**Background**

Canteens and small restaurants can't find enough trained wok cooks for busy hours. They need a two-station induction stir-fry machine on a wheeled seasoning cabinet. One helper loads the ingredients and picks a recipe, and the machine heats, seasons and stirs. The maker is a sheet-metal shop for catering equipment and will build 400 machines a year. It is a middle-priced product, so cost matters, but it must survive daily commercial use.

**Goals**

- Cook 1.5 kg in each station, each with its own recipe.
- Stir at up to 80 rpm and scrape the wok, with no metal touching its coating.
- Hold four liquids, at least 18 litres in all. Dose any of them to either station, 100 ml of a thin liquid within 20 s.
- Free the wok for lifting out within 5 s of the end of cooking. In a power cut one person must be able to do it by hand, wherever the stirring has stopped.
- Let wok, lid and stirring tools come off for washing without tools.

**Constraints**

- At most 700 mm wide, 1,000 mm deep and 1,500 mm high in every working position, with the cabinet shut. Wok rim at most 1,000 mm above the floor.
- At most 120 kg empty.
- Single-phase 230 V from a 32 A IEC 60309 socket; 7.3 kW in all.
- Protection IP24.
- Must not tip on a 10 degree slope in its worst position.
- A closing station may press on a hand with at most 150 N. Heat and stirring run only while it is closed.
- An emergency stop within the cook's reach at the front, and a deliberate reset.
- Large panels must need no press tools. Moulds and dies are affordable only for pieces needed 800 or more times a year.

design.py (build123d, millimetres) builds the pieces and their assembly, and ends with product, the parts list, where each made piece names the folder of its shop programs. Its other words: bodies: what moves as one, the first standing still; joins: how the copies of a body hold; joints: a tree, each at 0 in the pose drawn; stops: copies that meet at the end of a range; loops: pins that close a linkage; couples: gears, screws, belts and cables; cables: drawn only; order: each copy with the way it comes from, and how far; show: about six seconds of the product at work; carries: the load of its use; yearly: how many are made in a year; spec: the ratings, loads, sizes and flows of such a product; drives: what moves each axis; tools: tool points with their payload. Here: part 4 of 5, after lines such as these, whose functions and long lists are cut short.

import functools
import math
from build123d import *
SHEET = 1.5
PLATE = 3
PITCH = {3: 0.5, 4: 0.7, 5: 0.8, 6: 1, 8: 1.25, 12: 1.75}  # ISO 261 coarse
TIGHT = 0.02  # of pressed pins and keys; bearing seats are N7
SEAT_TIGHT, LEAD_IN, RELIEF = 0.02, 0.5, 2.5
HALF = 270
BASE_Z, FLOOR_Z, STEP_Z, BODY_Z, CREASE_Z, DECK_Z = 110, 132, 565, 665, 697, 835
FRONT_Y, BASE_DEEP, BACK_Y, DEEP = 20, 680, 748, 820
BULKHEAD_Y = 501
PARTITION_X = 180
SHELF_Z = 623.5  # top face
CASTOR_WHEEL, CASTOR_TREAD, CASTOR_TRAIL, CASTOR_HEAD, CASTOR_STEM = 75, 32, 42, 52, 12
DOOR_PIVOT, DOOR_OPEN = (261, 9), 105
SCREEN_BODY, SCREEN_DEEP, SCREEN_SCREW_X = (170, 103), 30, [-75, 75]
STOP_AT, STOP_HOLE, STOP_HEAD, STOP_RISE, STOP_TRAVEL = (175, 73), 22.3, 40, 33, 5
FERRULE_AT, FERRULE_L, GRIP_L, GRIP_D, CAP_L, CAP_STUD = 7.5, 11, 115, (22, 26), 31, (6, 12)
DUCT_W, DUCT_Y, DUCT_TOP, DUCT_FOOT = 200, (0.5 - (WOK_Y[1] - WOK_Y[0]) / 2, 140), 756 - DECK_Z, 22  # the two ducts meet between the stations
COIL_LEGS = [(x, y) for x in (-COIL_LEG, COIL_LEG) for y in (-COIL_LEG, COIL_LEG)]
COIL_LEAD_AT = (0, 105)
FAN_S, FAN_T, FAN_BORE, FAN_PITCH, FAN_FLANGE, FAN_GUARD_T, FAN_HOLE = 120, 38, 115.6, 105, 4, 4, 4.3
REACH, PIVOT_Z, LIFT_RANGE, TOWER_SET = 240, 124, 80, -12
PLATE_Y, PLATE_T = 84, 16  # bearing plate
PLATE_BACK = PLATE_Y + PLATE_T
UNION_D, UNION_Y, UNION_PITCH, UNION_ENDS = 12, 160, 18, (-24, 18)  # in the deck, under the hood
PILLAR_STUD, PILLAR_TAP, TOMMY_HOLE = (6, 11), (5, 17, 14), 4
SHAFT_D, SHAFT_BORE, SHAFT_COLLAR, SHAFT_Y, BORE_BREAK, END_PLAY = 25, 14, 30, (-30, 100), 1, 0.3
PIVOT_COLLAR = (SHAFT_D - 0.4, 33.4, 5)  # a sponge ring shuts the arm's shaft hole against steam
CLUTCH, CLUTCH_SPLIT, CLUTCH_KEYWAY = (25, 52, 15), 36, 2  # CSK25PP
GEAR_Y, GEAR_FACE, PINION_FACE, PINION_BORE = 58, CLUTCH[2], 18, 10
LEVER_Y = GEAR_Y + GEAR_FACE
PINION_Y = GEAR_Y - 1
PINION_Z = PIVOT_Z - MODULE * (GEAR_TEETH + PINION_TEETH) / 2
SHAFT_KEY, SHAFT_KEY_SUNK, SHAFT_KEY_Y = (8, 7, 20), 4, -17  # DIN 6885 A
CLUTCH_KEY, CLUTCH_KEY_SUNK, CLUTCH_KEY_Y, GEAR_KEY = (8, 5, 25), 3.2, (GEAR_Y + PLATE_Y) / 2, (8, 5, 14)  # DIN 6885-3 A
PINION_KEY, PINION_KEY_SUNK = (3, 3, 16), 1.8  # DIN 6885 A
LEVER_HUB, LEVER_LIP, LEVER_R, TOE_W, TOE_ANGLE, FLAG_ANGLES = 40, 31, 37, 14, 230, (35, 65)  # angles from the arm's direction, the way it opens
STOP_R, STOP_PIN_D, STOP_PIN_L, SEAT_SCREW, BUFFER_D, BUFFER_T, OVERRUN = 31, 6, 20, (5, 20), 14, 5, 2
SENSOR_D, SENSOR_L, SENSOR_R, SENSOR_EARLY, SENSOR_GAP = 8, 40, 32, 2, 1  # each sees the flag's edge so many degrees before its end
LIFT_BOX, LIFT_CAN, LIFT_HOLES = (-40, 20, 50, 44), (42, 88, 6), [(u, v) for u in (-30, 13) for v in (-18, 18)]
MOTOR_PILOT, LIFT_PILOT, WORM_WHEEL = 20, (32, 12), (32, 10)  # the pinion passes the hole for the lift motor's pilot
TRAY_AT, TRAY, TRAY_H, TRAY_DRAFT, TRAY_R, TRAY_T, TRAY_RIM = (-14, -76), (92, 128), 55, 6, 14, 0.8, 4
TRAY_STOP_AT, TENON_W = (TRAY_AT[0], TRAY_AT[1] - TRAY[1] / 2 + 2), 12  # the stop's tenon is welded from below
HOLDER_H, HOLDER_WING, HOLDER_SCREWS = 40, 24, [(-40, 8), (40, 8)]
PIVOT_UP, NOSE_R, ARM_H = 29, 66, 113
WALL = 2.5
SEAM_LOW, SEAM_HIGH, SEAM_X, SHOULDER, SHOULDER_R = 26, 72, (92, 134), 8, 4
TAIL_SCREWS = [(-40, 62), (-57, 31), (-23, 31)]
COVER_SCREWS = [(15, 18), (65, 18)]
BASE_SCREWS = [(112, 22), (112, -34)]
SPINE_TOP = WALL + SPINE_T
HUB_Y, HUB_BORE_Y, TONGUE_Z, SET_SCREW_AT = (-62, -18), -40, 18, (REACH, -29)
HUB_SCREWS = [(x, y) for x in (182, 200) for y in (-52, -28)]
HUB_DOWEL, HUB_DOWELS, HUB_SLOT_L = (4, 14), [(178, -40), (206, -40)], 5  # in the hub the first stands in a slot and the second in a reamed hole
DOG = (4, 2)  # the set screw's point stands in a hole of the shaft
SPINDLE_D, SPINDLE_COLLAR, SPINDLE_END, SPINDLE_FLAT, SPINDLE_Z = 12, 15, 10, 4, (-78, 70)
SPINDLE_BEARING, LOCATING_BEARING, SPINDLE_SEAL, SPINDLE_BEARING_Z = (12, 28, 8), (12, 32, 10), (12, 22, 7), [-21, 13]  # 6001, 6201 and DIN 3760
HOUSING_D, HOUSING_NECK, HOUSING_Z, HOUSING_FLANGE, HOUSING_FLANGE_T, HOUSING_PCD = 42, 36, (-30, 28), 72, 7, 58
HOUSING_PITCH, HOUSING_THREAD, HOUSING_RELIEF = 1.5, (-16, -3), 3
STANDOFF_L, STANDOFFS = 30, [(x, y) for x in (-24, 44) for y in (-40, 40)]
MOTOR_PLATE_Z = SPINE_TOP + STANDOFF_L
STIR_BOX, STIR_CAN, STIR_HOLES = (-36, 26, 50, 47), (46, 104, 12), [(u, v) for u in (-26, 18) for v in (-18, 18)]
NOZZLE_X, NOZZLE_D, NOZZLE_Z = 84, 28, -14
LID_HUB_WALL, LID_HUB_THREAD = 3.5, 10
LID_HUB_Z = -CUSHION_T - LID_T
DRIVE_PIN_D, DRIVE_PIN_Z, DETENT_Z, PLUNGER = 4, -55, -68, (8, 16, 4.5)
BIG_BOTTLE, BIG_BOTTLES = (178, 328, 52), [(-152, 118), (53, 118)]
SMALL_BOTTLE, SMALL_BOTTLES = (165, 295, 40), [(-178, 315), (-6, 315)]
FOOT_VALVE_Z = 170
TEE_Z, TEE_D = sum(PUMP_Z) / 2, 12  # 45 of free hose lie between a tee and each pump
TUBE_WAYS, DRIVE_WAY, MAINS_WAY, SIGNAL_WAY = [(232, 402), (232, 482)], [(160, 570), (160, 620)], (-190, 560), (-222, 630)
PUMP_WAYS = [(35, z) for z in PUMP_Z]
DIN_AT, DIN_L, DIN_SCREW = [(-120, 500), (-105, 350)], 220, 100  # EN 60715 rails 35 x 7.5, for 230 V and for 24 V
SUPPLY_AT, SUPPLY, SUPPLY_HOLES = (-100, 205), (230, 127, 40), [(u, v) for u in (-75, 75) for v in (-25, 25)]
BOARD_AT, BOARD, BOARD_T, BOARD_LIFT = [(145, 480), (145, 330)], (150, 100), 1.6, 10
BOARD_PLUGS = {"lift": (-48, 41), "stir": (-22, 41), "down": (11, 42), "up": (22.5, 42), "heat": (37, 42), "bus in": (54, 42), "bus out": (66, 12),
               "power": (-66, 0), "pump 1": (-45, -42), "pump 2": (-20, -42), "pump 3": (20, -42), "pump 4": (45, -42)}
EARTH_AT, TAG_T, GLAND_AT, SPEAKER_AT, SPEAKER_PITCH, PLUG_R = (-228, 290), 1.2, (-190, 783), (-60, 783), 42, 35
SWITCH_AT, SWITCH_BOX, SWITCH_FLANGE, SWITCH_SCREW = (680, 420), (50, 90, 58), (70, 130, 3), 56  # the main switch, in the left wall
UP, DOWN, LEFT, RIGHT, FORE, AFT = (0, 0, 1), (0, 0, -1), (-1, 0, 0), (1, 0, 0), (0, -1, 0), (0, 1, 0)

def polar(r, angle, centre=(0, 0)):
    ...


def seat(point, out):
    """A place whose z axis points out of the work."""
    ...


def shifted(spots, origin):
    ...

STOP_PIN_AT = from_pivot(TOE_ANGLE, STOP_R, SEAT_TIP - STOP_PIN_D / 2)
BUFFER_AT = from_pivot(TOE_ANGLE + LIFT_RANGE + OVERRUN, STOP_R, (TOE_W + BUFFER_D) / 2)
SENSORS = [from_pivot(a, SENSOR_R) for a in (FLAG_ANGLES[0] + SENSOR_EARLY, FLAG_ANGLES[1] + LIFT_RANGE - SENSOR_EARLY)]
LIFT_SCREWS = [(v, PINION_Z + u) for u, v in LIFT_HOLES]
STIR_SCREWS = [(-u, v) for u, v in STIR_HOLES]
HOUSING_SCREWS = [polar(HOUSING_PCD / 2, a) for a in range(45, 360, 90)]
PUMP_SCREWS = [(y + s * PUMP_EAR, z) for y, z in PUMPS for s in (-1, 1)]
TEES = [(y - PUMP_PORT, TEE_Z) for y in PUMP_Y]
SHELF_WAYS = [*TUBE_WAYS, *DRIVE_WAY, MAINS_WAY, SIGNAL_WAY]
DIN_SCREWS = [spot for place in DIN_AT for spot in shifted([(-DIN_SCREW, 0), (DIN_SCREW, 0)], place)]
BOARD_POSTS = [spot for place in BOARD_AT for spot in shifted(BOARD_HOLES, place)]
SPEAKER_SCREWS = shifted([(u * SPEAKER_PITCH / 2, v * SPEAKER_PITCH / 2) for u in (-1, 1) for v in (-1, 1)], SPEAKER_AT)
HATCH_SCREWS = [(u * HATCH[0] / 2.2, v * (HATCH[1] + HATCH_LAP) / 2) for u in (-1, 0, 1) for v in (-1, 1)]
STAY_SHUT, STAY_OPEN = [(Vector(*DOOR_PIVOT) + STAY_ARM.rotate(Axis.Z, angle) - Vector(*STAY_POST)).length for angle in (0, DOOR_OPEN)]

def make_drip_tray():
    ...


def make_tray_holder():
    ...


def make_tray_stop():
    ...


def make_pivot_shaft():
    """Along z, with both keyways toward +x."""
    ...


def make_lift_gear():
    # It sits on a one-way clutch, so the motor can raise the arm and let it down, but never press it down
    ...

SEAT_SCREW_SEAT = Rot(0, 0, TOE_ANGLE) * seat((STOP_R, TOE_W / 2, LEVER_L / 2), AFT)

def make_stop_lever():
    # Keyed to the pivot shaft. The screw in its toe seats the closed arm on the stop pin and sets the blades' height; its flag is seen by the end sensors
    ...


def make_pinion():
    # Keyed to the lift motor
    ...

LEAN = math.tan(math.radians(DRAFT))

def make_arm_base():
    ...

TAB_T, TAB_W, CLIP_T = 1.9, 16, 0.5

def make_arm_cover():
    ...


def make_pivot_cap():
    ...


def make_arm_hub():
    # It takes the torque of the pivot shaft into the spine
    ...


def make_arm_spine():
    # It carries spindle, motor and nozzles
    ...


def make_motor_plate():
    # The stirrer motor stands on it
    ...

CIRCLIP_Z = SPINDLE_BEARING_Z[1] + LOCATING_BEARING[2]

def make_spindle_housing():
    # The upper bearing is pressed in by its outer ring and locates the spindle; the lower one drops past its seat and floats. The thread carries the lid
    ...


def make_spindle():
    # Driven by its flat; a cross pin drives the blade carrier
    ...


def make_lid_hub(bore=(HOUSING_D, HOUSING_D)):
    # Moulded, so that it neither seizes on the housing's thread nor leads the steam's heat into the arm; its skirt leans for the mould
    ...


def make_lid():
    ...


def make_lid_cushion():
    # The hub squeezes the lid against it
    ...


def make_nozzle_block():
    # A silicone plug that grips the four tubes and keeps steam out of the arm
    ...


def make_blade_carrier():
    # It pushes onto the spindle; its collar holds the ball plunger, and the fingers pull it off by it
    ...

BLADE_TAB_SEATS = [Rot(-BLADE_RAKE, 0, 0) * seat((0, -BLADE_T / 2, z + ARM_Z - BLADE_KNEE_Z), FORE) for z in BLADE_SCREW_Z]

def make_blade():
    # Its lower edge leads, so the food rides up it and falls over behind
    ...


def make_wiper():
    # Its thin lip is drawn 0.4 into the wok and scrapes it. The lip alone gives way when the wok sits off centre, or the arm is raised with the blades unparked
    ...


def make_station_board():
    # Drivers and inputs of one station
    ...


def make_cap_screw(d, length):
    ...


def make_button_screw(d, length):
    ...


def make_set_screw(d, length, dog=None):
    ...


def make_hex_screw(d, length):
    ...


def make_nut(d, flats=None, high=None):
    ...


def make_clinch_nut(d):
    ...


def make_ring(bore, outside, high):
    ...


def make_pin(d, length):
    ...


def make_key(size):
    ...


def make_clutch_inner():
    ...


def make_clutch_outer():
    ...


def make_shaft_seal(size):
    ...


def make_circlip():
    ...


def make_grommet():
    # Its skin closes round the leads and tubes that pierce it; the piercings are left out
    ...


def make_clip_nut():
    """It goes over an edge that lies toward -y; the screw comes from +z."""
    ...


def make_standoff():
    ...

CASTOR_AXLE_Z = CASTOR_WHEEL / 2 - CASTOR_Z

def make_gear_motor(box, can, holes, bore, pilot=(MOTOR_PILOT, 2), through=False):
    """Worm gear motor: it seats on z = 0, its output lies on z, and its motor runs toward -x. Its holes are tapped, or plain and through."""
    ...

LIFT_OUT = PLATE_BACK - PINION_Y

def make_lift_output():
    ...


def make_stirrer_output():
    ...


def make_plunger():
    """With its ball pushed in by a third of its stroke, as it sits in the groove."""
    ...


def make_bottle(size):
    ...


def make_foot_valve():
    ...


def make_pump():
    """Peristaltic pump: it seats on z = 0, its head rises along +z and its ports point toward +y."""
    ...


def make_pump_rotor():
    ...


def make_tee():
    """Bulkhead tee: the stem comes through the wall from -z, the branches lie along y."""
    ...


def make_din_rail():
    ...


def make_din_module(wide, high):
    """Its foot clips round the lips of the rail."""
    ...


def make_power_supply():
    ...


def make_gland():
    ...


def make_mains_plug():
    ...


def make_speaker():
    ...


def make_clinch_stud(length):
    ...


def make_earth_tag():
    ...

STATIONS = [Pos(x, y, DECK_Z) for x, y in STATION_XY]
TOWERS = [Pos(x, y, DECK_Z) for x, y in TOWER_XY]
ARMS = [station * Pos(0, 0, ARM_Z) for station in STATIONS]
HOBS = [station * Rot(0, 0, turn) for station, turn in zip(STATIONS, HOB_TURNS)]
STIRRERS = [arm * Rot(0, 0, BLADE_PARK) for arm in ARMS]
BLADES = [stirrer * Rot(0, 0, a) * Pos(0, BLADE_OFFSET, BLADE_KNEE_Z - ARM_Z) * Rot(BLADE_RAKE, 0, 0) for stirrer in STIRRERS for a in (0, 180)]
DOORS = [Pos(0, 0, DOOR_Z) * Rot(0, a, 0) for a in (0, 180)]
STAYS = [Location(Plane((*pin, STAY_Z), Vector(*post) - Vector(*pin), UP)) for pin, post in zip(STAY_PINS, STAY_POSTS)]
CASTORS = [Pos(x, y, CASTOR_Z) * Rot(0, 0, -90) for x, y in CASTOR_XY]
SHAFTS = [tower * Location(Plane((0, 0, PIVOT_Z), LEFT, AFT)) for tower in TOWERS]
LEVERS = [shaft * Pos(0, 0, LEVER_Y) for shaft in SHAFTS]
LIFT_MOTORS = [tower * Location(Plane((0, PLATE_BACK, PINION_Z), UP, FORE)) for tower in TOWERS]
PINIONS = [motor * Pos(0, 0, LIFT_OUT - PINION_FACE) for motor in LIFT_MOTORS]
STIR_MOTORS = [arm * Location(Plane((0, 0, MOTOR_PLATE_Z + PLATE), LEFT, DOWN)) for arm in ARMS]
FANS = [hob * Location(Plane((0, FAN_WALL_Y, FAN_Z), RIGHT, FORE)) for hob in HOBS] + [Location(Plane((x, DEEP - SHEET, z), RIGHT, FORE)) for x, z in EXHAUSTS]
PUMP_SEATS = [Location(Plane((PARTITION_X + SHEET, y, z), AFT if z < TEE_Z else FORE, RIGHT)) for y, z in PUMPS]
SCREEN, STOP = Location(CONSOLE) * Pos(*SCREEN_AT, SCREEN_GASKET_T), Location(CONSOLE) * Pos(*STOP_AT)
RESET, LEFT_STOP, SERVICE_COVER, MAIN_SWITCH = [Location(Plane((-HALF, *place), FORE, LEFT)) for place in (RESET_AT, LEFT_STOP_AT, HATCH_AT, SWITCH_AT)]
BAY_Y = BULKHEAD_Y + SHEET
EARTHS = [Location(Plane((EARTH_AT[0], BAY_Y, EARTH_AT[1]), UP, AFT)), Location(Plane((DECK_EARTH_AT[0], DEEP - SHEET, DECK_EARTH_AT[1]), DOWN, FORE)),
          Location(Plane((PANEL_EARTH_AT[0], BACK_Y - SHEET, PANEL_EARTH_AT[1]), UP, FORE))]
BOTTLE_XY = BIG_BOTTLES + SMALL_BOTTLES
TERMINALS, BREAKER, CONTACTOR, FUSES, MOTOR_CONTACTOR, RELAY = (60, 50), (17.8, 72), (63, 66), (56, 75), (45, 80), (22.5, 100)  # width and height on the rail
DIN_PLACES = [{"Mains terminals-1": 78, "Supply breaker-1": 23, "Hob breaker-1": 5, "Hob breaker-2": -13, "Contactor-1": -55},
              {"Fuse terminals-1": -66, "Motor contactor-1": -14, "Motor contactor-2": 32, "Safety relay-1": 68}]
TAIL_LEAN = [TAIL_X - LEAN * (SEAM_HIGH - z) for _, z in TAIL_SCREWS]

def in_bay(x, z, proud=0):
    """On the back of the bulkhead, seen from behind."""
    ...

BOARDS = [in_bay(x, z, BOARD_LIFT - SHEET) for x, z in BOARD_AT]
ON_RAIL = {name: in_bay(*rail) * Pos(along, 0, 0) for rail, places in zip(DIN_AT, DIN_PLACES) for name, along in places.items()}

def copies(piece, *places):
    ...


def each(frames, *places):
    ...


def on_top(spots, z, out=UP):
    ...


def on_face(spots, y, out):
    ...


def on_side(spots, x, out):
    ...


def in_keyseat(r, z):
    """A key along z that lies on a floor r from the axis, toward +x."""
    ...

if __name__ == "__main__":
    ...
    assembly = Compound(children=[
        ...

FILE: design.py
        *copies(make_pivot_shaft(), *SHAFTS),  # Pivot shaft
        *copies(make_ring(*PIVOT_COLLAR), *each(SHAFTS, Pos(0, 0, HUB_Y[1] - TOWER_SET))),  # Pivot collar
        *copies(make_key(SHAFT_KEY), *each(SHAFTS, in_keyseat(SHAFT_D / 2 - SHAFT_KEY_SUNK, SHAFT_KEY_Y))),  # Shaft key
        *copies(make_key(CLUTCH_KEY), *each(SHAFTS, in_keyseat(SHAFT_D / 2 - CLUTCH_KEY_SUNK, CLUTCH_KEY_Y))),  # Clutch key
        *copies(make_clutch_inner(), *each(SHAFTS, Pos(0, 0, GEAR_Y))),  # Clutch inner
        *copies(make_clutch_outer(), *each(SHAFTS, Pos(0, 0, GEAR_Y))),  # Clutch outer
        *copies(make_key(GEAR_KEY), *each(SHAFTS, in_keyseat(CLUTCH[1] / 2 - CLUTCH_KEYWAY, GEAR_Y + GEAR_FACE / 2))),  # Gear key
        *copies(make_lift_gear(), *each(SHAFTS, Pos(0, 0, GEAR_Y))),  # Lift gear
        *copies(make_stop_lever(), *LEVERS),  # Stop lever
        *copies(make_set_screw(*SEAT_SCREW), *each(LEVERS, SEAT_SCREW_SEAT)),  # Seat screw
        *copies(make_nut(SEAT_SCREW[0], 8, 2.5), *each(LEVERS, SEAT_SCREW_SEAT * seat((0, 0, -TOE_W), DOWN))),  # Seat nut
        *copies(make_pin(STOP_PIN_D, STOP_PIN_L), *each(TOWERS, *on_face([STOP_PIN_AT], LEVER_Y + 2, AFT))),  # Stop pin
        *copies(make_cap_screw(5, 14), *each(TOWERS, *on_face([BUFFER_AT], PLATE_Y, FORE))),  # Stop screw
        *copies(make_ring(8, BUFFER_D, BUFFER_T), *each(TOWERS, *on_face([BUFFER_AT], PLATE_Y, FORE))),  # Stop buffer
        *copies(make_pin(SENSOR_D, SENSOR_L), *each(TOWERS, *on_face(SENSORS, PLATE_Y, AFT))),  # End sensor
        *copies(make_nut(SENSOR_D, 13, 4), *each(TOWERS, *on_face(SENSORS, PLATE_BACK, AFT))),  # Sensor nut
        *copies(make_gear_motor(LIFT_BOX, LIFT_CAN, LIFT_HOLES, 12, LIFT_PILOT, through=True), *LIFT_MOTORS),  # Lift motor
        *copies(make_lift_output(), *LIFT_MOTORS),  # Lift motor shaft
        *copies(make_pinion(), *PINIONS),  # Pinion
        *copies(make_key(PINION_KEY), *each(PINIONS, in_keyseat(PINION_BORE / 2 - PINION_KEY_SUNK, PINION_FACE / 2))),  # Pinion key
        *copies(make_ring(4.3, 12, 1), *each(PINIONS, Pos(0, 0, PINION_FACE))),  # Pinion washer
        *copies(make_cap_screw(4, 10), *each(PINIONS, Pos(0, 0, PINION_FACE + 1))),  # Pinion screw
        *copies(make_cap_screw(4, 55), *each(TOWERS, *on_face(LIFT_SCREWS, PLATE_BACK + LIFT_BOX[3], AFT))),  # Lift motor screw
        *copies(make_tray_holder(), *TOWERS),  # Tray holder
        *copies(make_button_screw(4, 10), *each(TOWERS, *on_face(HOLDER_SCREWS, -SHEET, FORE))),  # Holder screw
        *copies(make_tray_stop(), *each(TOWERS, Pos(*TRAY_STOP_AT, 0))),  # Tray stop
        *copies(make_drip_tray(), *each(TOWERS, Pos(*TRAY_AT, 0))),  # Drip tray
        *copies(make_arm_base(), *ARMS),  # Arm base
        *copies(make_arm_cover(), *ARMS),  # Arm cover
        *copies(make_pivot_cap(), *each(ARMS, seat((REACH, -NOSE_R - LEAN * (PIVOT_UP - SEAM_LOW), PIVOT_UP), (0, -1, -LEAN)))),  # Pivot cap
        *copies(make_arm_hub(), *ARMS),  # Arm hub
        *copies(make_arm_spine(), *each(ARMS, Pos(0, 0, WALL))),  # Arm spine
        *copies(make_cap_screw(5, 14), *each(ARMS, *on_top(HUB_SCREWS, TONGUE_Z))),  # Hub screw
        *copies(make_pin(*HUB_DOWEL), *each(ARMS, *on_top(HUB_DOWELS, WALL + 1))),  # Hub dowel
        *copies(make_set_screw(6, 8, DOG), *each(ARMS, Pos(*SET_SCREW_AT, PIVOT_UP + SHAFT_D / 2 + 8))),  # Hub set screw
        *copies(make_button_screw(4, 8), *each(ARMS, *on_top(BASE_SCREWS, 0, DOWN))),  # Base screw
        *copies(make_cap_screw(4, 14), *each(ARMS, *[seat((x + 0.85, y, z), RIGHT) for x, (y, z) in zip(TAIL_LEAN, TAIL_SCREWS)])),  # Tail screw
        *copies(make_ring(4.3, 9, 0.8), *each(ARMS, *[seat((x + 0.05, y, z), RIGHT) for x, (y, z) in zip(TAIL_LEAN, TAIL_SCREWS)])),  # Tail washer
        *copies(make_clip_nut(), *each(ARMS, *[Location(Plane((x, NOSE_R - WALL - 0.1, z), LEFT, AFT)) for x, z in COVER_SCREWS])),  # Cover clip
        *copies(make_button_screw(3, 10), *each(ARMS, *on_face(COVER_SCREWS, NOSE_R - 0.05, AFT))),  # Cover screw
        *copies(make_spindle_housing(), *ARMS),  # Spindle housing
        *copies(make_cap_screw(4, 14), *each(ARMS, *on_top(HOUSING_SCREWS, SPINE_TOP + HOUSING_FLANGE_T))),  # Housing screw
        *copies(make_ring(17.1, *SPINDLE_BEARING[1:]), *each(ARMS, Pos(0, 0, SPINDLE_BEARING_Z[0]))),  # Spindle bearing outer
        *copies(make_ring(SPINDLE_D, 17.1, SPINDLE_BEARING[2]), *each(ARMS, Pos(0, 0, SPINDLE_BEARING_Z[0]))),  # Spindle bearing inner
        *copies(make_ring(18.4, *LOCATING_BEARING[1:]), *each(ARMS, Pos(0, 0, SPINDLE_BEARING_Z[1]))),  # Locating bearing outer
        *copies(make_ring(SPINDLE_D, 18.4, LOCATING_BEARING[2]), *each(ARMS, Pos(0, 0, SPINDLE_BEARING_Z[1]))),  # Locating bearing inner
        *copies(make_circlip(), *each(ARMS, Pos(0, 0, CIRCLIP_Z))),  # Circlip
        *copies(make_shaft_seal(SPINDLE_SEAL), *each(ARMS, Pos(0, 0, HOUSING_Z[0]))),  # Spindle seal
        *copies(make_ring(SPINDLE_D - 0.4, 38, 3), *each(ARMS, Pos(0, 0, HOUSING_Z[0] - 4.5))),  # Slinger
        *copies(make_spindle(), *STIRRERS),  # Spindle
        *copies(make_pin(DRIVE_PIN_D + 3 * TIGHT, 24), *each(STIRRERS, seat((-12, 0, DRIVE_PIN_Z), RIGHT))),  # Drive pin
        *copies(make_standoff(), *each(ARMS, *on_top(STANDOFFS, SPINE_TOP))),  # Motor standoff
        *copies(make_motor_plate(), *each(ARMS, Pos(0, 0, MOTOR_PLATE_Z))),  # Motor plate
        *copies(make_cap_screw(4, 10), *each(ARMS, *on_top(STANDOFFS, MOTOR_PLATE_Z + PLATE))),  # Plate screw
        *copies(make_gear_motor(STIR_BOX, STIR_CAN, STIR_HOLES, 16), *STIR_MOTORS),  # Stirrer motor
        *copies(make_stirrer_output(), *each(STIRRERS, Pos(0, 0, MOTOR_PLATE_Z + PLATE))),  # Stirrer motor sleeve
        *copies(make_cap_screw(4, 10), *each(ARMS, *on_top(STIR_SCREWS, MOTOR_PLATE_Z, DOWN))),  # Stirrer motor screw
        *copies(make_nozzle_block(), *each(ARMS, Pos(NOZZLE_X, 0, 0))),  # Nozzle block
        *copies(make_lid_cushion(), *ARMS),  # Lid cushion
        *copies(make_lid(), *ARMS),  # Lid
        *copies(make_lid_hub(), *each(ARMS, Pos(0, 0, LID_HUB_Z))),  # Lid hub
        *copies(make_blade_carrier(), *STIRRERS),  # Blade carrier
        *copies(make_plunger(), *each(STIRRERS, seat((0, -SPINDLE_D / 2 - 0.1, DETENT_Z), AFT))),  # Ball plunger
        *copies(make_blade(), *BLADES),  # Blade
        *copies(make_wiper(), *BLADES),  # Wiper
        *copies(make_hex_screw(4, 12), *each(BLADES, *BLADE_TAB_SEATS)),  # Blade screw
        *copies(make_bottle(BIG_BOTTLE), *on_top(BIG_BOTTLES, FLOOR_Z)),  # Large bottle
        *copies(make_bottle(SMALL_BOTTLE), *on_top(SMALL_BOTTLES, FLOOR_Z)),  # Small bottle
        *copies(make_foot_valve(), *on_top(BOTTLE_XY, FOOT_VALVE_Z)),  # Foot valve
        *copies(make_pump(), *PUMP_SEATS),  # Pump
        *copies(make_pump_rotor(), *PUMP_SEATS),  # Pump rotor
        *copies(make_clinch_nut(4), *on_side(PUMP_SCREWS, PARTITION_X, LEFT)),  # Pump nut
        *copies(make_button_screw(4, 8), *on_side(PUMP_SCREWS, PARTITION_X + SHEET + 3, RIGHT)),  # Pump screw
        *copies(make_tee(), *[Location(Plane((PARTITION_X + SHEET, y, z), AFT, RIGHT)) for y, z in TEES]),  # Tee
        *copies(make_nut(TEE_D, 17, 5), *on_side(TEES, PARTITION_X, LEFT)),  # Tee nut
        *copies(make_grommet(), *on_top(SHELF_WAYS, SHELF_Z), *on_face(PUMP_WAYS, BAY_Y, AFT), *each(HOBS, Pos(*COIL_LEAD_AT, DUCT_TOP))),  # Grommet
        *copies(make_din_rail(), *[in_bay(*place) for place in DIN_AT]),  # DIN rail
        *copies(make_clinch_nut(4), *on_face(DIN_SCREWS, BULKHEAD_Y, FORE)),  # Rail nut
        *copies(make_button_screw(4, 6), *on_face(DIN_SCREWS, BAY_Y + 1, AFT)),  # Rail screw
        ON_RAIL["Mains terminals-1"] * make_din_module(*TERMINALS),  # Mains terminals-1
        ON_RAIL["Supply breaker-1"] * make_din_module(*BREAKER),  # Supply breaker-1
        *copies(make_din_module(*BREAKER), ON_RAIL["Hob breaker-1"], ON_RAIL["Hob breaker-2"]),  # Hob breaker
        ON_RAIL["Contactor-1"] * make_din_module(*CONTACTOR),  # Contactor-1
        ON_RAIL["Fuse terminals-1"] * make_din_module(*FUSES),  # Fuse terminals-1
        *copies(make_din_module(*MOTOR_CONTACTOR), ON_RAIL["Motor contactor-1"], ON_RAIL["Motor contactor-2"]),  # Motor contactor
        ON_RAIL["Safety relay-1"] * make_din_module(*RELAY),  # Safety relay-1
        in_bay(*SUPPLY_AT) * Rot(0, 0, 180) * make_power_supply(),  # Power supply-1
        *copies(make_cap_screw(4, 5), *on_face(shifted(SUPPLY_HOLES, SUPPLY_AT), BULKHEAD_Y, FORE)),  # Supply screw
        *copies(make_ring(3, 4.2, BOARD_LIFT), *on_face(BOARD_POSTS, BULKHEAD_Y, AFT)),  # Board standoff
        *copies(make_station_board(), *BOARDS),  # Station board
        *copies(make_cap_screw(3, 6), *on_face(BOARD_POSTS, BULKHEAD_Y + BOARD_LIFT + BOARD_T, AFT)),  # Board screw
        *copies(make_clinch_stud(12), *each(EARTHS, Pos(0, 0, -SHEET))),  # Earth stud
        *copies(make_earth_tag(), *EARTHS),  # Earth tag
        *copies(make_ring(5.3, 10, 1), *each(EARTHS, Pos(0, 0, TAG_T))),  # Earth washer
        *copies(make_nut(5), *each(EARTHS, Pos(0, 0, TAG_T + 1))),  # Earth nut
        seat((*GLAND_AT, STEP_Z), DOWN) * make_gland(),  # Mains gland-1
        seat((*GLAND_AT, STEP_Z + SHEET), UP) * make_nut(25, 32, 6),  # Gland nut-1
        seat((*GLAND_AT, PLUG_R), RIGHT) * make_mains_plug(),  # Mains plug-1
        Pos(*SPEAKER_AT, STEP_Z + SHEET) * make_speaker(),  # Speaker-1
        *copies(make_button_screw(3, 12), *on_top(SPEAKER_SCREWS, STEP_Z, DOWN)),  # Speaker screw
        *copies(make_nut(3), *on_top(SPEAKER_SCREWS, STEP_Z + SHEET + 4)),  # Speaker nut
    ])


# ---- Pieces

STEEL, LIGHT_ALLOY = "stainless steel 304", "aluminium 6061-T6"
BRIGHT = "stainless steel"
CLINCH_STEEL = "hardened stainless steel"


def made(material, finish, *names, **more):
    return {name: {"folder": name.lower().replace(" ", "_"), "material": material, "finish": finish, **more} for name in names}


def standard(size, *names, finish=BRIGHT, **more):
    return {name: {"bought": size, "finish": finish, **more} for name in names}


def bought(what, material, finish, grams, *threads, **more):
    return {"bought": what, "material": material, "finish": finish, "grams": grams, **({"threads": list(threads)} if threads else {}), **more}


def thread(male, d, first, last, pitch=None, at=(0, 0)):
    return {"male": male, "d": d, "pitch": pitch or PITCH[d], "from": [*at, first], "to": [*at, last]}


CASTOR = "swivel castor 75 x 32 with brake, M12 stem, 80 kg"
PANEL_PC = "7 inch touch panel computer 24 V 8 W, Wi-Fi, RS-485, IP65 front"
STOP_BUTTON = "mushroom emergency stop 22 mm, 2 NC, twist release, IP65"
RESET_BUTTON = "flush push button 22 mm, 1 NO, IP65"
ISOLATOR = "main switch: RCBO 2P 230 V C32, 30 mA, with thermal trip, in a flush box with a clear lockable flap, IP65"
ONE_WAY = "one-way clutch bearing CSK25PP, 25 x 52 x 15, two keyways, 85 N m"
COIL = "dished induction coil 3.5 kW with ferrite bars, pan sensor, infrared sensor and thermal fuse"
FAN = "axial fan 120 x 38 with brushless motor, 24 V 8 W, 185 m3/h"
LIFT_MOTOR = "worm gear motor 24 V 30 W, 200:1, self-locking, 15 rpm, 6.5 N m, with Hall encoder"
STIRRER_MOTOR = "worm gear motor 24 V 60 W, 36:1, hollow output, 80 rpm, 4.5 N m, with speed pulse, park switch and thermal cut-out"
PUMP = "peristaltic dosing pump with gear motor, 24 V 10 W, 300 rpm, 400 ml/min, for 8 mm hose"
PIECES = {
    **made(STEEL, BRIGHT, "Base pan", "Base rail", "Castor bush", "Rear floor", "Post", "Rear post", "Side rail", "Front rail", "Rear rail", "Bulkhead", "Partition", "Shelf", "Catch bracket",
           "Left wall", "Right wall", "Rear housing", "Back panel", "Fascia", "Deck lug", "Side panel", "Pull pocket", "Hinge pin", "Hinge plate", "Deck", "Right cheek", "Left cheek",
           "Hand hole cover", "Deck beam", "Outlet shield", "Splash guard", "Guard rim", "Screen clamp", "Seat ring", "Handle rest", "Handle plate", "Ferrule", "Tower bracket",
           "Tower shim", "Tower hood", "Hood back", "Tray holder", "Tray stop", "Drip tray", "Pivot shaft", "Spindle", "Motor plate", "Blade carrier", "Blade", "Handle rod",
           "Door stay", "Service cover"),
    **made(STEEL, "black paint", "Door frame"),
    **made(STEEL, "chrome", "Handle cap", threads=[thread(True, CAP_STUD[0], -RELIEF, -CAP_STUD[1])]),
    **made("stainless steel 430", "#2b2b2d paint", "Wok"),  # the coat is PTFE
    **made("aluminium 6063-T6", "aluminium", "Handle strip"),
    **made("aluminium 6063-T6", "black anodised aluminium", "Hinge stile"),
    **made("aluminium 5052-H32", "aluminium", "Duct", "Fan wall"),
    **made(LIGHT_ALLOY, "aluminium", "Tower face", "Bearing plate", "Arm hub", "Arm spine"),
    **made(LIGHT_ALLOY, "aluminium", "Pillar", threads=[thread(True, PILLAR_STUD[0], -RELIEF, -PILLAR_STUD[1])]),
    **made(STEEL, BRIGHT, "Spindle housing", threads=[thread(True, HOUSING_D, *HOUSING_THREAD, HOUSING_PITCH)]),
    **made("PPSU", "black plastic", "Lid hub", threads=[thread(False, HOUSING_D, 0, -LID_HUB_THREAD, HOUSING_PITCH)]),
    **made("steel C45", "zinc steel", "Lift gear", "Pinion", "Stop lever"),
    **made("PBT-GF30 V0", "#303134 plastic", "Arm base"),
    **made("PC-ABS V0", "#303134 plastic", "Pivot cap"),
    **made("PC V0", "#1c1d20 plastic", "Arm cover"),
    **made("PPSU", "clear", "Lid"),
    **made("bakelite", "black plastic", "Grip"),
    **made("silicone", "black rubber", "Wiper", "Lid cushion"),
    **made("silicone", "grey rubber", "Nozzle block"),
    **made("foam", "black rubber", "Tower gasket"),  # closed-cell silicone sponge
    **made("FR4", "green plastic", "Station board"),
    # Screws in the towers, arms, stirrers and door stays, the handle caps and the ball plunger go in with thread lock; no join has that name
    # Liquid thread lock cracks the PC arm cover, so the tail and cover screws go in dry, with a nylon locking patch
    **standard("ISO4762 M3x6", "Board screw"),
    **standard("ISO4762 M4x5", "Supply screw"),
    **standard("ISO4762 M4x10", "Screen screw", "Coil screw", "Plate screw", "Pinion screw", "Stirrer motor screw"),
    **standard("ISO4762 M4x14", "Tail screw", finish="blackened steel"),
    **standard("ISO4762 M4x14", "Housing screw"),
    **standard("ISO4762 M4x55", "Lift motor screw"),
    **standard("ISO4762 M5x8", "Hinge screw"),
    **standard("ISO4762 M5x14", "Hub screw", "Stop screw"),
    **standard("ISO4762 M5x20", "Pillar screw"),
    **standard("ISO4762 M8x20", "Tower bolt"),
    **standard("ISO7380 M3x10", "Cover screw", finish="blackened steel"),
    **standard("ISO7380 M3x12", "Speaker screw"),
    **standard("ISO7380 M4x6", "Deck screw", "Duct screw", "Rail screw", "Hand hole screw", "Service screw"),
    **standard("ISO7380 M4x8", "Base screw", "Pump screw", "Switch screw", "Stay pivot screw"),
    **standard("ISO7380 M4x10", "Hood screw", "Holder screw", "Stay post screw"),
    **standard("ISO7380 M4x12", "Fascia screw", "Back screw", "Fan screw", "Generator screw"),
    **standard("ISO7380 M4x40", "Shield screw"),
    **standard("ISO4017 M4x12", "Blade screw"),
    **standard("ISO4026 M5x20", "Seat screw"),
    **standard("ISO4035 M5", "Seat nut"),
    **standard("ISO2338 4x14", "Hub dowel"),
    **standard("ISO2338 6x16", "Tower dowel"),
    **standard("ISO10511 M3", "Speaker nut"),
    **standard("ISO10511 M4", "Catch nut", "Fan nut"),
    **standard("ISO7040 M5", "Earth nut"),
    **standard("ISO7089 M5", "Earth washer"),
    **standard("ISO7089 M4", "Tail washer", finish="blackened steel"),
    # Clinch parts are the hardened types for 304 sheet (SP nuts, FHP studs, SO4 standoffs)
    **standard("CLINCH M4", "Hob nut", "Hand hole nut", "Lug nut", "Pump nut", "Rail nut", "Stay nut", "Service nut", "Switch nut", material=CLINCH_STEEL),
    **standard("CLINCH M5", "Hinge nut", material=CLINCH_STEEL),
    **standard("STUD M5x8", "Panel pin", material=CLINCH_STEEL),
    **standard("STUD M5x12", "Earth stud", "Filter pin", material=CLINCH_STEEL),
    **standard("STANDOFF M3x10", "Board standoff", material=CLINCH_STEEL),
    **standard("RIVET 6x4.6", "Handle rivet"),
    **standard("BEARING 6005", "Pivot bearing outer", "Pivot bearing inner", finish="steel"),
    **standard("BEARING 6001", "Spindle bearing outer", "Spindle bearing inner", finish="steel"),
    **standard("BEARING 6201", "Locating bearing outer", "Locating bearing inner", finish="steel"),
    "Clutch inner": bought(ONE_WAY, "bearing steel 100Cr6", "steel", 55),
    "Clutch outer": bought(ONE_WAY, "bearing steel 100Cr6", "steel", 85),
    "Hub set screw": bought("set screw with dog point M6 x 10, A2, ISO 4028", STEEL, BRIGHT, 1.6, thread(True, 6, 0, -8)),
    "Grip pin": bought("grooved pin 4 x 16, centre-grooved, stainless, ISO 8742", STEEL, BRIGHT, 1.6),
    "Stay pivot": bought("stainless spacer sleeve 4.2 x 7 x 4", STEEL, BRIGHT, 0.8),
    "Stay post": bought("stainless spacer sleeve 4.2 x 7 x 6", STEEL, BRIGHT, 1.2),
    "Stay washer": bought("large washer ISO 7093 M4, A2", STEEL, BRIGHT, 0.8),
    "Stop pin": bought("hardened dowel pin 6 m6 x 20, steel, ISO 8734", "hardened steel, 60 HRC", "steel", 4.4),
    "Drive pin": bought("grooved pin 4 x 24, centre-grooved, stainless, ISO 8742", STEEL, BRIGHT, 2.4),
    "Rivet nut": bought("blind rivet nut M4, reduced head, sheet 0.5-3, stainless", STEEL, BRIGHT, 1.1, thread(False, 4, -5.5, -10)),
    "Shield spacer": bought("aluminium round spacer M4 x 25, plain, outside 8", "aluminium", "aluminium", 2.4),
    "Pinion washer": bought("large washer ISO 7093 M4, A2", STEEL, BRIGHT, 0.8),
    "Cover clip": bought("clip nut M3 for a 2 mm panel", "spring steel", "blackened steel", 0.7, thread(False, 3, -CLIP_T - TAB_T, -CLIP_T - TAB_T - 3), flexible=True),
    "Earth tag": bought("crimp ring terminal M5, 6 mm2", "copper", "tin", 2),
    "Catch magnet": bought("pot magnet 16 mm with M4 stud, 30 N", "steel", "nickel", 15, thread(True, 4, 0, -8)),
    "Strike disc": bought("self-adhesive steel strike disc 16 x 1.5", "steel", "nickel", 2.4),
    "Castor head": bought(CASTOR, "zinc steel", "zinc steel", 110, thread(True, CASTOR_STEM, 0, 20)),
    "Castor fork": bought(CASTOR, "zinc steel", "zinc steel", 250),
    "Castor wheel": bought(CASTOR, "polyurethane", "black rubber", 150),
    "Door glass": bought("toughened grey glass 4 mm, cut to size", "glass", "clear", 830),  # it is tinted
    "Door bush": bought("flanged plain bush 6 x 8 x 10, flange 12, polymer", "acetal (POM)", "black plastic", 0.4),
    "Deck gasket": bought("self-adhesive EPDM sponge strip 10 x 4.5", "foam", "black rubber", 5),
    "Screen gasket": bought("EPDM sponge panel gasket 1.5 mm, for a 7 inch screen", "foam", "black rubber", 1),
    "Air filter": bought("washable aluminium mesh grease filter 276 x 94 x 10", "aluminium", "aluminium", 130),
    "Screen": bought(PANEL_PC, "ABS", "black plastic", 520, *[thread(False, 4, -SCREEN_DEEP, 8 - SCREEN_DEEP, at=(x, 0)) for x in SCREEN_SCREW_X]),
    "Screen glass": bought(PANEL_PC, "glass", "#f4efe0 plastic", 35),
    "Stop button body": bought(STOP_BUTTON, "PA6", "#a3272b plastic", 14, thread(True, 22, -13, -0.5, 1.5)),
    "Stop button head": bought(STOP_BUTTON, "PA6", "red plastic", 16),
    "Stop button nut": bought(STOP_BUTTON, "PA6", "grey plastic", 3, thread(False, 22, 0, 6, 1.5)),
    "Stop button contacts": bought(STOP_BUTTON, "PA6", "grey plastic", 28),
    "Reset button body": bought(RESET_BUTTON, "PA6", "blue plastic", 16, thread(True, 22, -13, -0.5, 1.5)),
    "Reset button nut": bought(RESET_BUTTON, "PA6", "grey plastic", 3, thread(False, 22, 0, 6, 1.5)),
    "Reset button contacts": bought(RESET_BUTTON, "PA6", "grey plastic", 20),
    "Main switch": bought(ISOLATOR, "PA6", "grey plastic", 330),
    "Switch flap": bought(ISOLATOR, "PC", "clear", 20),
    "Antenna": bought("Wi-Fi puck antenna, M12 stud, IP67", "ABS", "black plastic", 35, thread(True, 12, 0, -12, 1)),
    "Antenna nut": bought("panel nut M12 x 1", "brass", "nickel", 5, thread(False, 12, 0, 5, 1)),
    "Bowl": bought("glass-ceramic wok bowl for induction hobs, 300 x 4", "glass", "black plastic", 1050),  # black glass-ceramic
    "Bowl bed": bought("silicone flat profile 5 x 4 for hobs, cut to length", "silicone", "black rubber", 23),
    "Bowl seal": bought("self-adhesive silicone sponge strip 5 x 2.8, cut to length", "foam", "black rubber", 5),
    "Generator": bought("induction generator module 230 V 3.5 kW, isolated RS-485, with heat sink, fuse and thermal cut-out", "aluminium", "aluminium", 1900),
    "Coil former": bought(COIL, "PPS-GF40", "black plastic", 650, *[thread(False, 4, DUCT_TOP, DUCT_TOP + 10, at=leg) for leg in COIL_LEGS]),
    "Coil winding": bought(COIL, "copper", "copper", 900),
    "Pan sensor": bought(COIL, "silicone", "white plastic", 10),
    "Ring sensor": bought(COIL, "PPS-GF40", "black plastic", 5),
    "Fan frame": bought(FAN, "PBT-GF30", "black plastic", 130),
    "Fan rotor": bought(FAN, "PBT-GF30", "dark grey plastic", 110),
    "Fan guard": bought("snap-on finger guard for a 120 mm fan", "PA6", "black plastic", 25),
    "Pivot seal": bought("rotary shaft seal 25 x 40 x 7, type A, nbr", "rubber NBR", "black rubber", 8),
    "Pivot collar": bought("silicone sponge ring for a 25 mm shaft, 33 x 5", "foam", "black rubber", 0.8),
    "Spindle seal": bought("rotary shaft seal 12 x 22 x 7, type A, fkm", "rubber FKM", "brown rubber", 3),
    "Slinger": bought("silicone slinger disc for a 12 mm shaft, 38 x 3", "silicone", "black rubber", 4),
    "Circlip": bought("bore circlip DIN 472 32 x 1.2, groove 33.7 x 1.3", "spring steel", "blackened steel", 2.4, flexible=True),
    "Shaft key": bought("parallel key DIN6885 A 8 x 7 x 20, steel C45", "steel C45", "steel", 8),
    "Clutch key": bought("low parallel key DIN6885-3 A 8 x 5 x 25, steel C45", "steel C45", "steel", 7.3),
    "Gear key": bought("low parallel key DIN6885-3 A 8 x 5 x 14, steel C45", "steel C45", "steel", 3.9),
    "Pinion key": bought("parallel key DIN6885 A 3 x 3 x 16, steel C45", "steel C45", "steel", 1.1),
    "Stop buffer": bought("rubber spacer ring 8 x 14 x 5, NBR, 70 Shore A", "rubber NBR", "black rubber", 0.7),
    "End sensor": bought("inductive proximity sensor M8 x 1, 24 V, PNP, 1.5 mm", "brass", "nickel", 12, thread(True, SENSOR_D, 0, SENSOR_L, 1)),
    "Sensor nut": bought("sensor nut M8 x 1", "brass", "nickel", 3, thread(False, SENSOR_D, 0, 4, 1)),
    "Lift motor": bought(LIFT_MOTOR, "zinc", "zinc steel", 780),
    "Lift motor shaft": bought(LIFT_MOTOR, "steel C45", "steel", 90, thread(False, 4, LIFT_OUT - 0.3, LIFT_OUT - 11)),
    "Stirrer motor": bought(STIRRER_MOTOR, "zinc", "zinc steel", 950, *[thread(False, 4, 0, -9, at=hole) for hole in STIR_HOLES]),
    "Stirrer motor sleeve": bought(STIRRER_MOTOR, "steel C45", "steel", 50),

    "Motor standoff": bought("hexagon spacer M4 x 30, male and female, A2", STEEL, BRIGHT, 9, thread(True, 4, 0, -6), thread(False, 4, STANDOFF_L, STANDOFF_L - 8)),
    "Ball plunger": bought("ball plunger M8 x 16, slot, stainless, 15 to 30 N", STEEL, BRIGHT, 5.2, thread(True, PLUNGER[0], 0, -PLUNGER[1])),
    "Large bottle": bought("food-grade bottle 6 l", "PET", "#5b5e63 plastic", 240),
    "Small bottle": bought("food-grade bottle 4.5 l", "PET", "#5b5e63 plastic", 200),
    "Foot valve": bought("foot valve with strainer for 8 mm hose", "PP", "white plastic", 6),
    "Pump": bought(PUMP, "PA6", "white plastic", 230),
    "Pump rotor": bought(PUMP, "acetal (POM)", "blue plastic", 40),
    "Tee": bought("bulkhead hose tee 6 mm, M12 x 1", "PP", "white plastic", 5, thread(True, TEE_D, 0, -14, 1)),
    "Tee nut": bought("panel nut M12 x 1, plastic", "PP", "white plastic", 1, thread(False, TEE_D, 0, 5, 1)),
    "Union": bought("bulkhead push-in reducer, 8 mm hose to 4 mm tube, M12 x 1, food grade", "PP", "white plastic", 5, thread(True, UNION_D, 0, UNION_ENDS[0], 1)),
    "Union nut": bought("panel nut M12 x 1, 15 across flats", "brass", "nickel", 2.5, thread(False, UNION_D, 0, 4, 1)),
    "Grommet": bought("membrane grommet for a 30 mm hole in 1.5 mm sheet, bore 24", "rubber EPDM", "black rubber", 4.5, flexible=True),
    "DIN rail": bought("mounting rail EN 60715 35 x 7.5, 220 long", "zinc steel", "zinc steel", 75),
    "Mains terminals": bought("rail distribution blocks L, N and PE, each with five clamps of 6 mm2, 57 A, finger-safe", "PA6", "grey plastic", 160),
    "Supply breaker": bought("circuit breaker 1P + N 230 V C6, one module", "PA6", "white plastic", 120),
    "Hob breaker": bought("circuit breaker 1P + N 230 V C20, one module", "PA6", "white plastic", 120),
    "Contactor": bought("modular contactor 4 NO 40 A, coil 24 V DC, with mirror contact", "PA6", "white plastic", 410),
    "Motor contactor": bought("contactor 3 NO 20 A at 24 V DC, coil 24 V DC, with mirror contact", "PA6", "grey plastic", 290),
    "Fuse terminals": bought("rail fuse terminals 24 V with fuses of 10, 10, 2, 1.6 and 1 A, and return clamps", "PA6", "grey plastic", 110),
    "Safety relay": bought("safety relay 24 V, two channels, monitored reset and feedback loop, 3 NO contacts of 6 A", "PA6", "yellow plastic", 170),
    "Power supply": bought("enclosed power supply 230 V to 24 V 500 W, 21 A, with terminal cover", "aluminium", "aluminium", 1300, *[thread(False, 4, 0, 5, at=hole) for hole in SUPPLY_HOLES]),
    "Mains gland": bought("cable gland M25 x 1.5 for 11 to 17 mm cord", "PA6", "black plastic", 22, thread(True, 25, 0, -10, 1.5)),
    "Gland nut": bought("gland lock nut M25 x 1.5", "PA6", "black plastic", 4, thread(False, 25, 0, 6, 1.5)),
    "Mains plug": bought("industrial plug IEC 60309, 230 V 32 A, 2P + E", "PA6", "blue plastic", 230),
    "Speaker": bought("loudspeaker 52 mm, 8 ohm 3 W, splash-proof", "ABS", "black plastic", 70),
}


def run(name, first, last=None):
    """Copies first to last of a piece; with one number."""
    return [f"{name}-{n}" for n in (range(first, last + 1) if last else range(1, first + 1))]


def of(k, *names):
    """The copies in station, door or castor k. A name stands for one copy in each, (name, n) for n."""
    counted = [name if isinstance(name, tuple) else (name, 1) for name in names]
    return [copy for name, n in counted for copy in run(name, (k - 1) * n + 1, k * n)]


def joined(kind, copies, *others):
    return [[copy, other, kind] for copy in copies for other in others]


def paired(kind, copies, others):
    return [[copy, other, kind] for copy, other in zip(copies, others)]


def spot(place, *point):
    return [round(v, 2) for v in (place * Pos(*point)).position]


def way(place, *direction):
    return [round(v, 4) for v in (place * Pos(*direction)).position - place.position]


# ---- What moves, and what holds

BODIES, JOINTS, DRIVES, LOOPS, STOPS = {"frame": ["Base pan-1"]}, [], [], [], []
NAMES = {1: "front", 2: "rear"}
JOINS = [
    *joined("weld", [*run("Base rail", 2), *run("Post", 4), *run("Hinge pin", 2), "Rear floor-1", "Bulkhead-1", "Partition-1"], "Base pan-1"),
    *joined("weld", run("Rear post", 2), "Rear floor-1"),
    *joined("weld", ["Front rail-1", "Rear rail-1"], *run("Side rail", 2)),
    *joined("weld", ["Bulkhead-1", "Partition-1", *run("Catch bracket", 2), "Left wall-1", "Right wall-1"], "Shelf-1"),
    *joined("weld", ["Post-2", "Post-4", "Partition-1"], "Bulkhead-1"),
    *joined("weld", ["Left wall-1", "Right wall-1", "Rear rail-1"], "Rear housing-1"),
    *joined("weld", ["Left wall-1", "Right wall-1"], "Rear floor-1"),
    *joined("weld", run("Deck lug", 2, 3), "Rear rail-1"),
    ["Deck lug-1", "Fascia-1", "weld"],
    *joined("weld", run("Pull pocket", 2), "Side panel-1"),
    *joined("glue", run("Strike disc", 3, 4), "Side panel-1"),
    *paired("magnet", run("Strike disc", 3, 4), run("Catch magnet", 3, 4)),
    *paired("weld", run("Hinge pin", 3, 4), run("Hinge plate", 2)),
    *joined("press", [*run("Hinge nut", 4), *run("Hob nut", 16), *run("Hand hole nut", 4), *run("Stay nut", 3, 4)], "Shelf-1"),
    *paired("press", run("Stay nut", 2), run("Door frame", 2)),
    *joined("press", run("Service nut", len(HATCH_SCREWS)), "Left cheek-1"),
    *joined("press", run("Switch nut", 2), "Left wall-1"),
    *joined("press", [*run("Board standoff", len(BOARD_POSTS)), *run("Rail nut", 4), "Earth stud-1"], "Bulkhead-1"),
    *joined("press", run("Pump nut", 16), "Partition-1"),
    *joined("press", [*run("Panel pin", 2), *run("Filter pin", 4)], "Base pan-1"),
    *paired("press", [*run("Lug nut", 3), *run("Earth stud", 2, 3)], [*run("Deck lug", 3), "Deck-1", "Back panel-1"]),
    *paired("crimp", run("Rivet nut", 9), [name for name in ("Front rail-1", *run("Rear post", 2)) for _ in range(3)]),
    *paired("snap", run("Fan guard", 4), run("Fan frame", 4)),
    *joined("snap", run("Grommet", 6), "Shelf-1"),
    *joined("snap", run("Grommet", 7, 8), "Bulkhead-1"),
    *paired("snap", run("Grommet", 9, 10), run("Duct", 2)),
    *[[name, rail, "snap"] for rail, places in zip(run("DIN rail", 2), DIN_PLACES) for name in places],
    *joined("rests", [*run("Large bottle", 2), *run("Small bottle", 2), *run("Air filter", 2)], "Base pan-1"),
    *joined("weld", ["Left cheek-1", "Right cheek-1", "Splash guard-1", "Deck beam-1", *run("Tower bracket", 2), *run("Handle rest", 2), *run("Tray stop", 2)], "Deck-1"),
    *joined("weld", run("Tower bracket", 2), "Right cheek-1", "Deck beam-1"),
    ["Guard rim-1", "Splash guard-1", "weld"],
    ["Screen glass-1", "Screen-1", "glue"],
    *joined("glue", [*run("Bowl bed", 2), *run("Seat ring", 2)], "Deck-1"),
    *paired("glue", [*run("Bowl bed", 2), *run("Bowl seal", 2)], 2 * run("Bowl", 2)),
    *paired("weld", run("Fan wall", 2), run("Duct", 2)),
    *joined("rests", run("Drip tray", 2), "Deck-1"),
]


def moving(name, copies, kind, on, at, axis, **more):
    BODIES[name] = copies
    JOINTS.append({"name": name, "type": kind, "on": on, "moves": name, "at": at, "axis": list(axis), **more})


for k, side in NAMES.items():
    tower, arm, door = TOWERS[k - 1], ARMS[k - 1], ("right door", "left door")[k - 1]
    moving(f"{side} lift", of(k, "Arm base", "Arm cover", "Pivot cap", "Arm hub", "Arm spine", "Pivot shaft", "Pivot collar", "Shaft key", "Clutch key", "Clutch inner", "Clutch outer", "Gear key", "Lift gear",
                              "Stop lever", "Seat screw", "Seat nut", ("Pivot bearing inner", 2), ("Hub screw", 4), ("Hub dowel", 2), "Hub set screw", ("Base screw", 2), ("Tail screw", 3), ("Tail washer", 3),
                              ("Cover screw", 2), ("Cover clip", 2), "Spindle housing", ("Housing screw", 4), "Spindle bearing outer", "Locating bearing outer", "Circlip", "Spindle seal",
                              ("Motor standoff", 4), "Motor plate", ("Plate screw", 4), "Stirrer motor", ("Stirrer motor screw", 4), "Nozzle block", "Lid cushion", "Lid", "Lid hub"),
           "hinge", "frame", spot(tower, 0, 0, PIVOT_Z), AFT, range=[0, LIFT_RANGE])
    moving(f"{side} stirrer", of(k, "Spindle", "Spindle bearing inner", "Locating bearing inner", "Slinger", "Drive pin", "Stirrer motor sleeve", "Blade carrier", "Ball plunger", ("Blade", 2), ("Wiper", 2),
                                 ("Blade screw", 4)), "hinge", f"{side} lift", spot(arm, 0, 0, 0), UP)
    moving(f"{side} pinion", of(k, "Lift motor shaft", "Pinion", "Pinion key", "Pinion washer", "Pinion screw"), "hinge", "frame", spot(tower, 0, PINION_Y, PINION_Z), FORE)
    moving(f"{side} wok", of(k, "Wok", "Handle plate", ("Handle rivet", 2), "Handle rod", "Ferrule", "Grip pin", "Grip", "Handle cap"), "slide", "frame", spot(STATIONS[k - 1], 0, 0, 0), UP,
           range=[0, 90], comes_out=True, holds_by="hand", after={f"{side} lift": LIFT_RANGE})
    moving(door, of(k, "Door frame", "Door glass", "Handle strip", "Hinge stile", ("Door bush", 2), "Strike disc", "Stay nut", "Stay pivot", "Stay washer", "Stay pivot screw"),
           "hinge", "frame", spot(DOORS[k - 1], *DOOR_PIVOT, 0), way(DOORS[k - 1], *UP), range=[0, DOOR_OPEN], holds_by=of(k, "Catch magnet", "Strike disc"))
    moving(f"{door} stay", of(k, "Door stay"), "hinge", door, spot(STAYS[k - 1], 0, 0, PLATE / 2), UP)
    LOOPS.append({"between": [f"{door} stay", "frame"], "type": "slot", "at": spot(STAYS[k - 1], STAY_SHUT, 0, PLATE / 2), "axis": list(UP), "along": way(STAYS[k - 1], *RIGHT)})
    STOPS += [{"joint": door, "at": DOOR_OPEN, "between": of(k, "Door stay", "Stay post")}, {"joint": f"{side} lift", "at": 0, "between": of(k, "Seat screw", "Stop pin")}]
    DRIVES += [{"joint": f"{side} lift", "by": of(k, "Lift motor", "Lift motor shaft"), "rated": 18, "peak": 30, "speed": 30, "brake": False},
               {"joint": f"{side} stirrer", "by": of(k, "Stirrer motor", "Stirrer motor sleeve"), "rated": 4.5, "peak": 6, "speed": 480, "brake": False}]
    wall = ("Left wall-1", "Right wall-1")[k - 1]
    JOINS += [*joined("weld", of(k, ("Castor bush", 2)), f"Base rail-{k}"),
              *joined("weld", of(k, ("Post", 2), "Rear post"), f"Side rail-{k}", wall),
              [f"Side rail-{k}", wall, "weld"],
              [*of(k, "Deck gasket", "Side rail"), "glue"],
              *joined("glue", of(k, "Door glass", "Handle strip", "Hinge stile"), f"Door frame-{k}"),
              [*of(k, "Strike disc", "Handle strip"), "glue"],
              *joined("press", of(k, ("Door bush", 2)), f"Hinge stile-{k}"),
              *joined("weld", of(k, "Handle plate", "Ferrule"), f"Handle rod-{k}"),
              [*of(k, "Hood back", "Tower hood"), "weld"],
              [*of(k, "Pivot seal", "Tower face"), "press"],
              *paired("press", of(k, ("Pivot bearing outer", 2)), of(k, "Tower face", "Bearing plate")),
              *joined("press", of(k, ("Pivot bearing inner", 2), "Shaft key", "Clutch key", "Clutch inner", "Pivot collar"), f"Pivot shaft-{k}"),
              [*of(k, "Lift gear", "Clutch outer"), "press"],
              [*of(k, "Gear key", "Clutch outer"), "glue"],  # with retaining compound
              *paired("press", of(k, "Stop pin", ("Tower dowel", 2)), of(k, "Bearing plate", "Tower face", "Bearing plate")),
              [*of(k, "Stop buffer", "Stop screw"), "press"],
              *joined("press", of(k, ("Hub dowel", 2)), f"Arm spine-{k}"),
              [*of(k, "Grip pin", "Handle rod"), "press"],
              [*of(k, "Pinion key", "Lift motor shaft"), "press"],
              *joined("clamp", of(k, ("Cover clip", 2)), f"Arm cover-{k}"),
              [*of(k, "Pivot cap", "Arm base"), "snap"],
              [*of(k, "Nozzle block", "Arm spine"), "press"],
              [*of(k, "Lid cushion", "Spindle housing"), "snap"],
              *joined("press", of(k, "Locating bearing outer", "Spindle seal"), f"Spindle housing-{k}"),
              [*of(k, "Circlip", "Spindle housing"), "snap"],
              *joined("press", of(k, "Spindle bearing inner", "Locating bearing inner", "Slinger", "Drive pin"), f"Spindle-{k}"),
              *paired("overmould", of(k, ("Wiper", 2)), of(k, ("Blade", 2)))]
for k, castor in enumerate(CASTORS, 1):
    moving(f"castor {k}", of(k, "Castor fork"), "hinge", "frame", spot(castor, 0, 0, 0), UP)
    moving(f"wheel {k}", of(k, "Castor wheel"), "hinge", f"castor {k}", spot(castor, CASTOR_TRAIL, 0, CASTOR_AXLE_Z), RIGHT)
for k, name in enumerate(("front fan", "rear fan", "left exhaust", "right exhaust"), 1):
    moving(name, of(k, "Fan rotor"), "hinge", "frame", spot(FANS[k - 1], 0, 0, 0), way(FANS[k - 1], *UP))
    DRIVES.append({"joint": name, "by": of(k, "Fan frame", "Fan rotor"), "rated": 0.015, "peak": 0.03, "speed": 18000, "brake": False})
for k, pump in enumerate(PUMP_SEATS, 1):
    moving(f"pump {k}", of(k, "Pump rotor"), "hinge", "frame", spot(pump, 0, 0, 0), RIGHT)
    DRIVES.append({"joint": f"pump {k}", "by": of(k, "Pump", "Pump rotor"), "rated": 0.2, "peak": 0.4, "speed": 1800, "brake": False})
for k, (name, place) in enumerate((("stop", STOP), ("left stop", LEFT_STOP)), 1):
    moving(name, of(k, "Stop button head"), "slide", "frame", spot(place, 0, 0, 0), way(place, *DOWN), range=[0, STOP_TRAVEL], holds_by=of(k, "Stop button head", "Stop button body"))


# ---- Cables and tubes

def cable(d, finish, *corners, arm=None, beyond=(), bend=3.6):
    """A run through corners on the frame, and on through those beyond the pivot, on the arm. Bends have a radius of bend diameters."""
    spots, through = [Vector(*corner) for corner in (*corners, *beyond)], []
    ways = [(b - a).normalized() for a, b in zip(spots, spots[1:])]
    for n, (here, a, b) in enumerate(zip(spots, ways[:1] + ways, ways + ways[-1:])):
        half = math.radians(a.get_angle(b)) / 2
        leg = bend * d * math.tan(half)
        marks = [(here - a * leg, a), (here + (b - a).normalized() * bend * d * (1 / math.cos(half) - 1), (a + b).normalized()), (here + b * leg, b)] if half > 0.01 else [(here, a)]
        through += [["frame" if n < len(corners) else arm, [round(v, 1) for v in point], [round(v, 3) for v in heading]] for point, heading in marks]
    return {"d": d, "finish": finish, "through": through}


def lead(d, *corners, **more):
    return cable(d, "black rubber", *corners, **more)


def terminal(name, aside, end, out=20):
    """The mouth of a terminal at the top (end = 1) or bottom (-1) of a module on the rail."""
    return spot(ON_RAIL[name], -aside, 42 * end, out)


def hoop(first, last, z):
    """From one terminal to another, by way of the height z."""
    return first, (*first[:2], z), (*last[:2], z), last


def plug(k, name, out):
    """A plug of the station's board, and the corner that lies out behind it."""
    x, y, z = spot(BOARDS[k - 1], *BOARD_PLUGS[name], 10)
    return (x, y, z), (x, y + out, z)


def rise(way, u, v, low, high):
    """Straight up through a grommet of the shelf, beside its middle."""
    return (way[0] + u, way[1] + v, low), (way[0] + u, way[1] + v, high)


def supply_screw(v, out):
    x, y, z = SUPPLY_AT[0] + SUPPLY[0] / 2 - 2, BAY_Y + 12, SUPPLY_AT[1] + v
    return (x, y, z), (x + out, y, z), (x + out, y + 60, z)


def on_screen(v, x):
    side = spot(SCREEN, -SCREEN_BODY[0] / 2, v, -20)
    return side, (x, *side[1:])


def signal_way(n, first, last):
    """Through the signal grommet from one height to another, in the nth of its lanes."""
    return rise(SIGNAL_WAY, *polar(8, 45 * n), first, last)


def from_rail(name, aside, out, z):
    """Up from a module's top to the height z."""
    mouth = terminal(name, aside, 1, out)
    return mouth, (*mouth[:2], z)


def to_screen(n, z, v):
    """From a lane of the signal grommet forward, and into the screen."""
    x = signal_way(n, z, z)[0][0]
    return (x, 130, z), *on_screen(v, x)[::-1]


LANE, HOSE_LANE, HOSE_BEND = 3.3, 4.2, 3.1
PHASES, PE = (("brown plastic", 0, 1), ("blue plastic", 18, -1)), -18  # colour, place on the distribution blocks, and side on a breaker
CORD_END, SWITCH_X = (*GLAND_AT, STEP_Z + 12), 35 - HALF
EARTH_WIRE, HOSE = "#9bbf30 plastic", "white plastic"
EXHAUST_Y, EXHAUST_SIDE = DEEP - SHEET - FAN_T / 2, FAN_S / 2 - 0.2
CABLES = [
    # 230 V
    lead(16, (*GLAND_AT, PLUG_R), *[(GLAND_AT[0] - 65, GLAND_AT[1], z) for z in (PLUG_R, 180)], (*GLAND_AT, 450), CORD_END),
    *[cable(4.5, finish, *hoop((CORD_END[0], CORD_END[1] + 4.5 * s, CORD_END[2]), (SWITCH_X, 727 + 4 * s, 400), 598 - 3 * s)[:-1],
            *hoop((SWITCH_X, 727 + 4 * s, 400), (SWITCH_X, SWITCH_AT[0] - 9 * s, SWITCH_AT[1] - SWITCH_BOX[1] / 2), 348 - 4 * s)[1:]) for finish, _, s in PHASES],
    *[cable(4.5, finish, *[(SWITCH_X, SWITCH_AT[0] - 9 * s, z) for z in (SWITCH_AT[1] + SWITCH_BOX[1] / 2, 580 - 5 * s)], (SWITCH_X - 10, 590, 580 - 5 * s),
            *from_rail("Mains terminals-1", u, 16, 580 - 5 * s)[::-1]) for finish, u, s in PHASES],
    *[cable(4.5, finish, *hoop(terminal("Mains terminals-1", u, -1, out), terminal(name, 4.5 * s, -1, out), 434 - 4 * s))
      for finish, u, s in PHASES for name, out in (("Supply breaker-1", 8), ("Hob breaker-1", 16), ("Hob breaker-2", 24))],
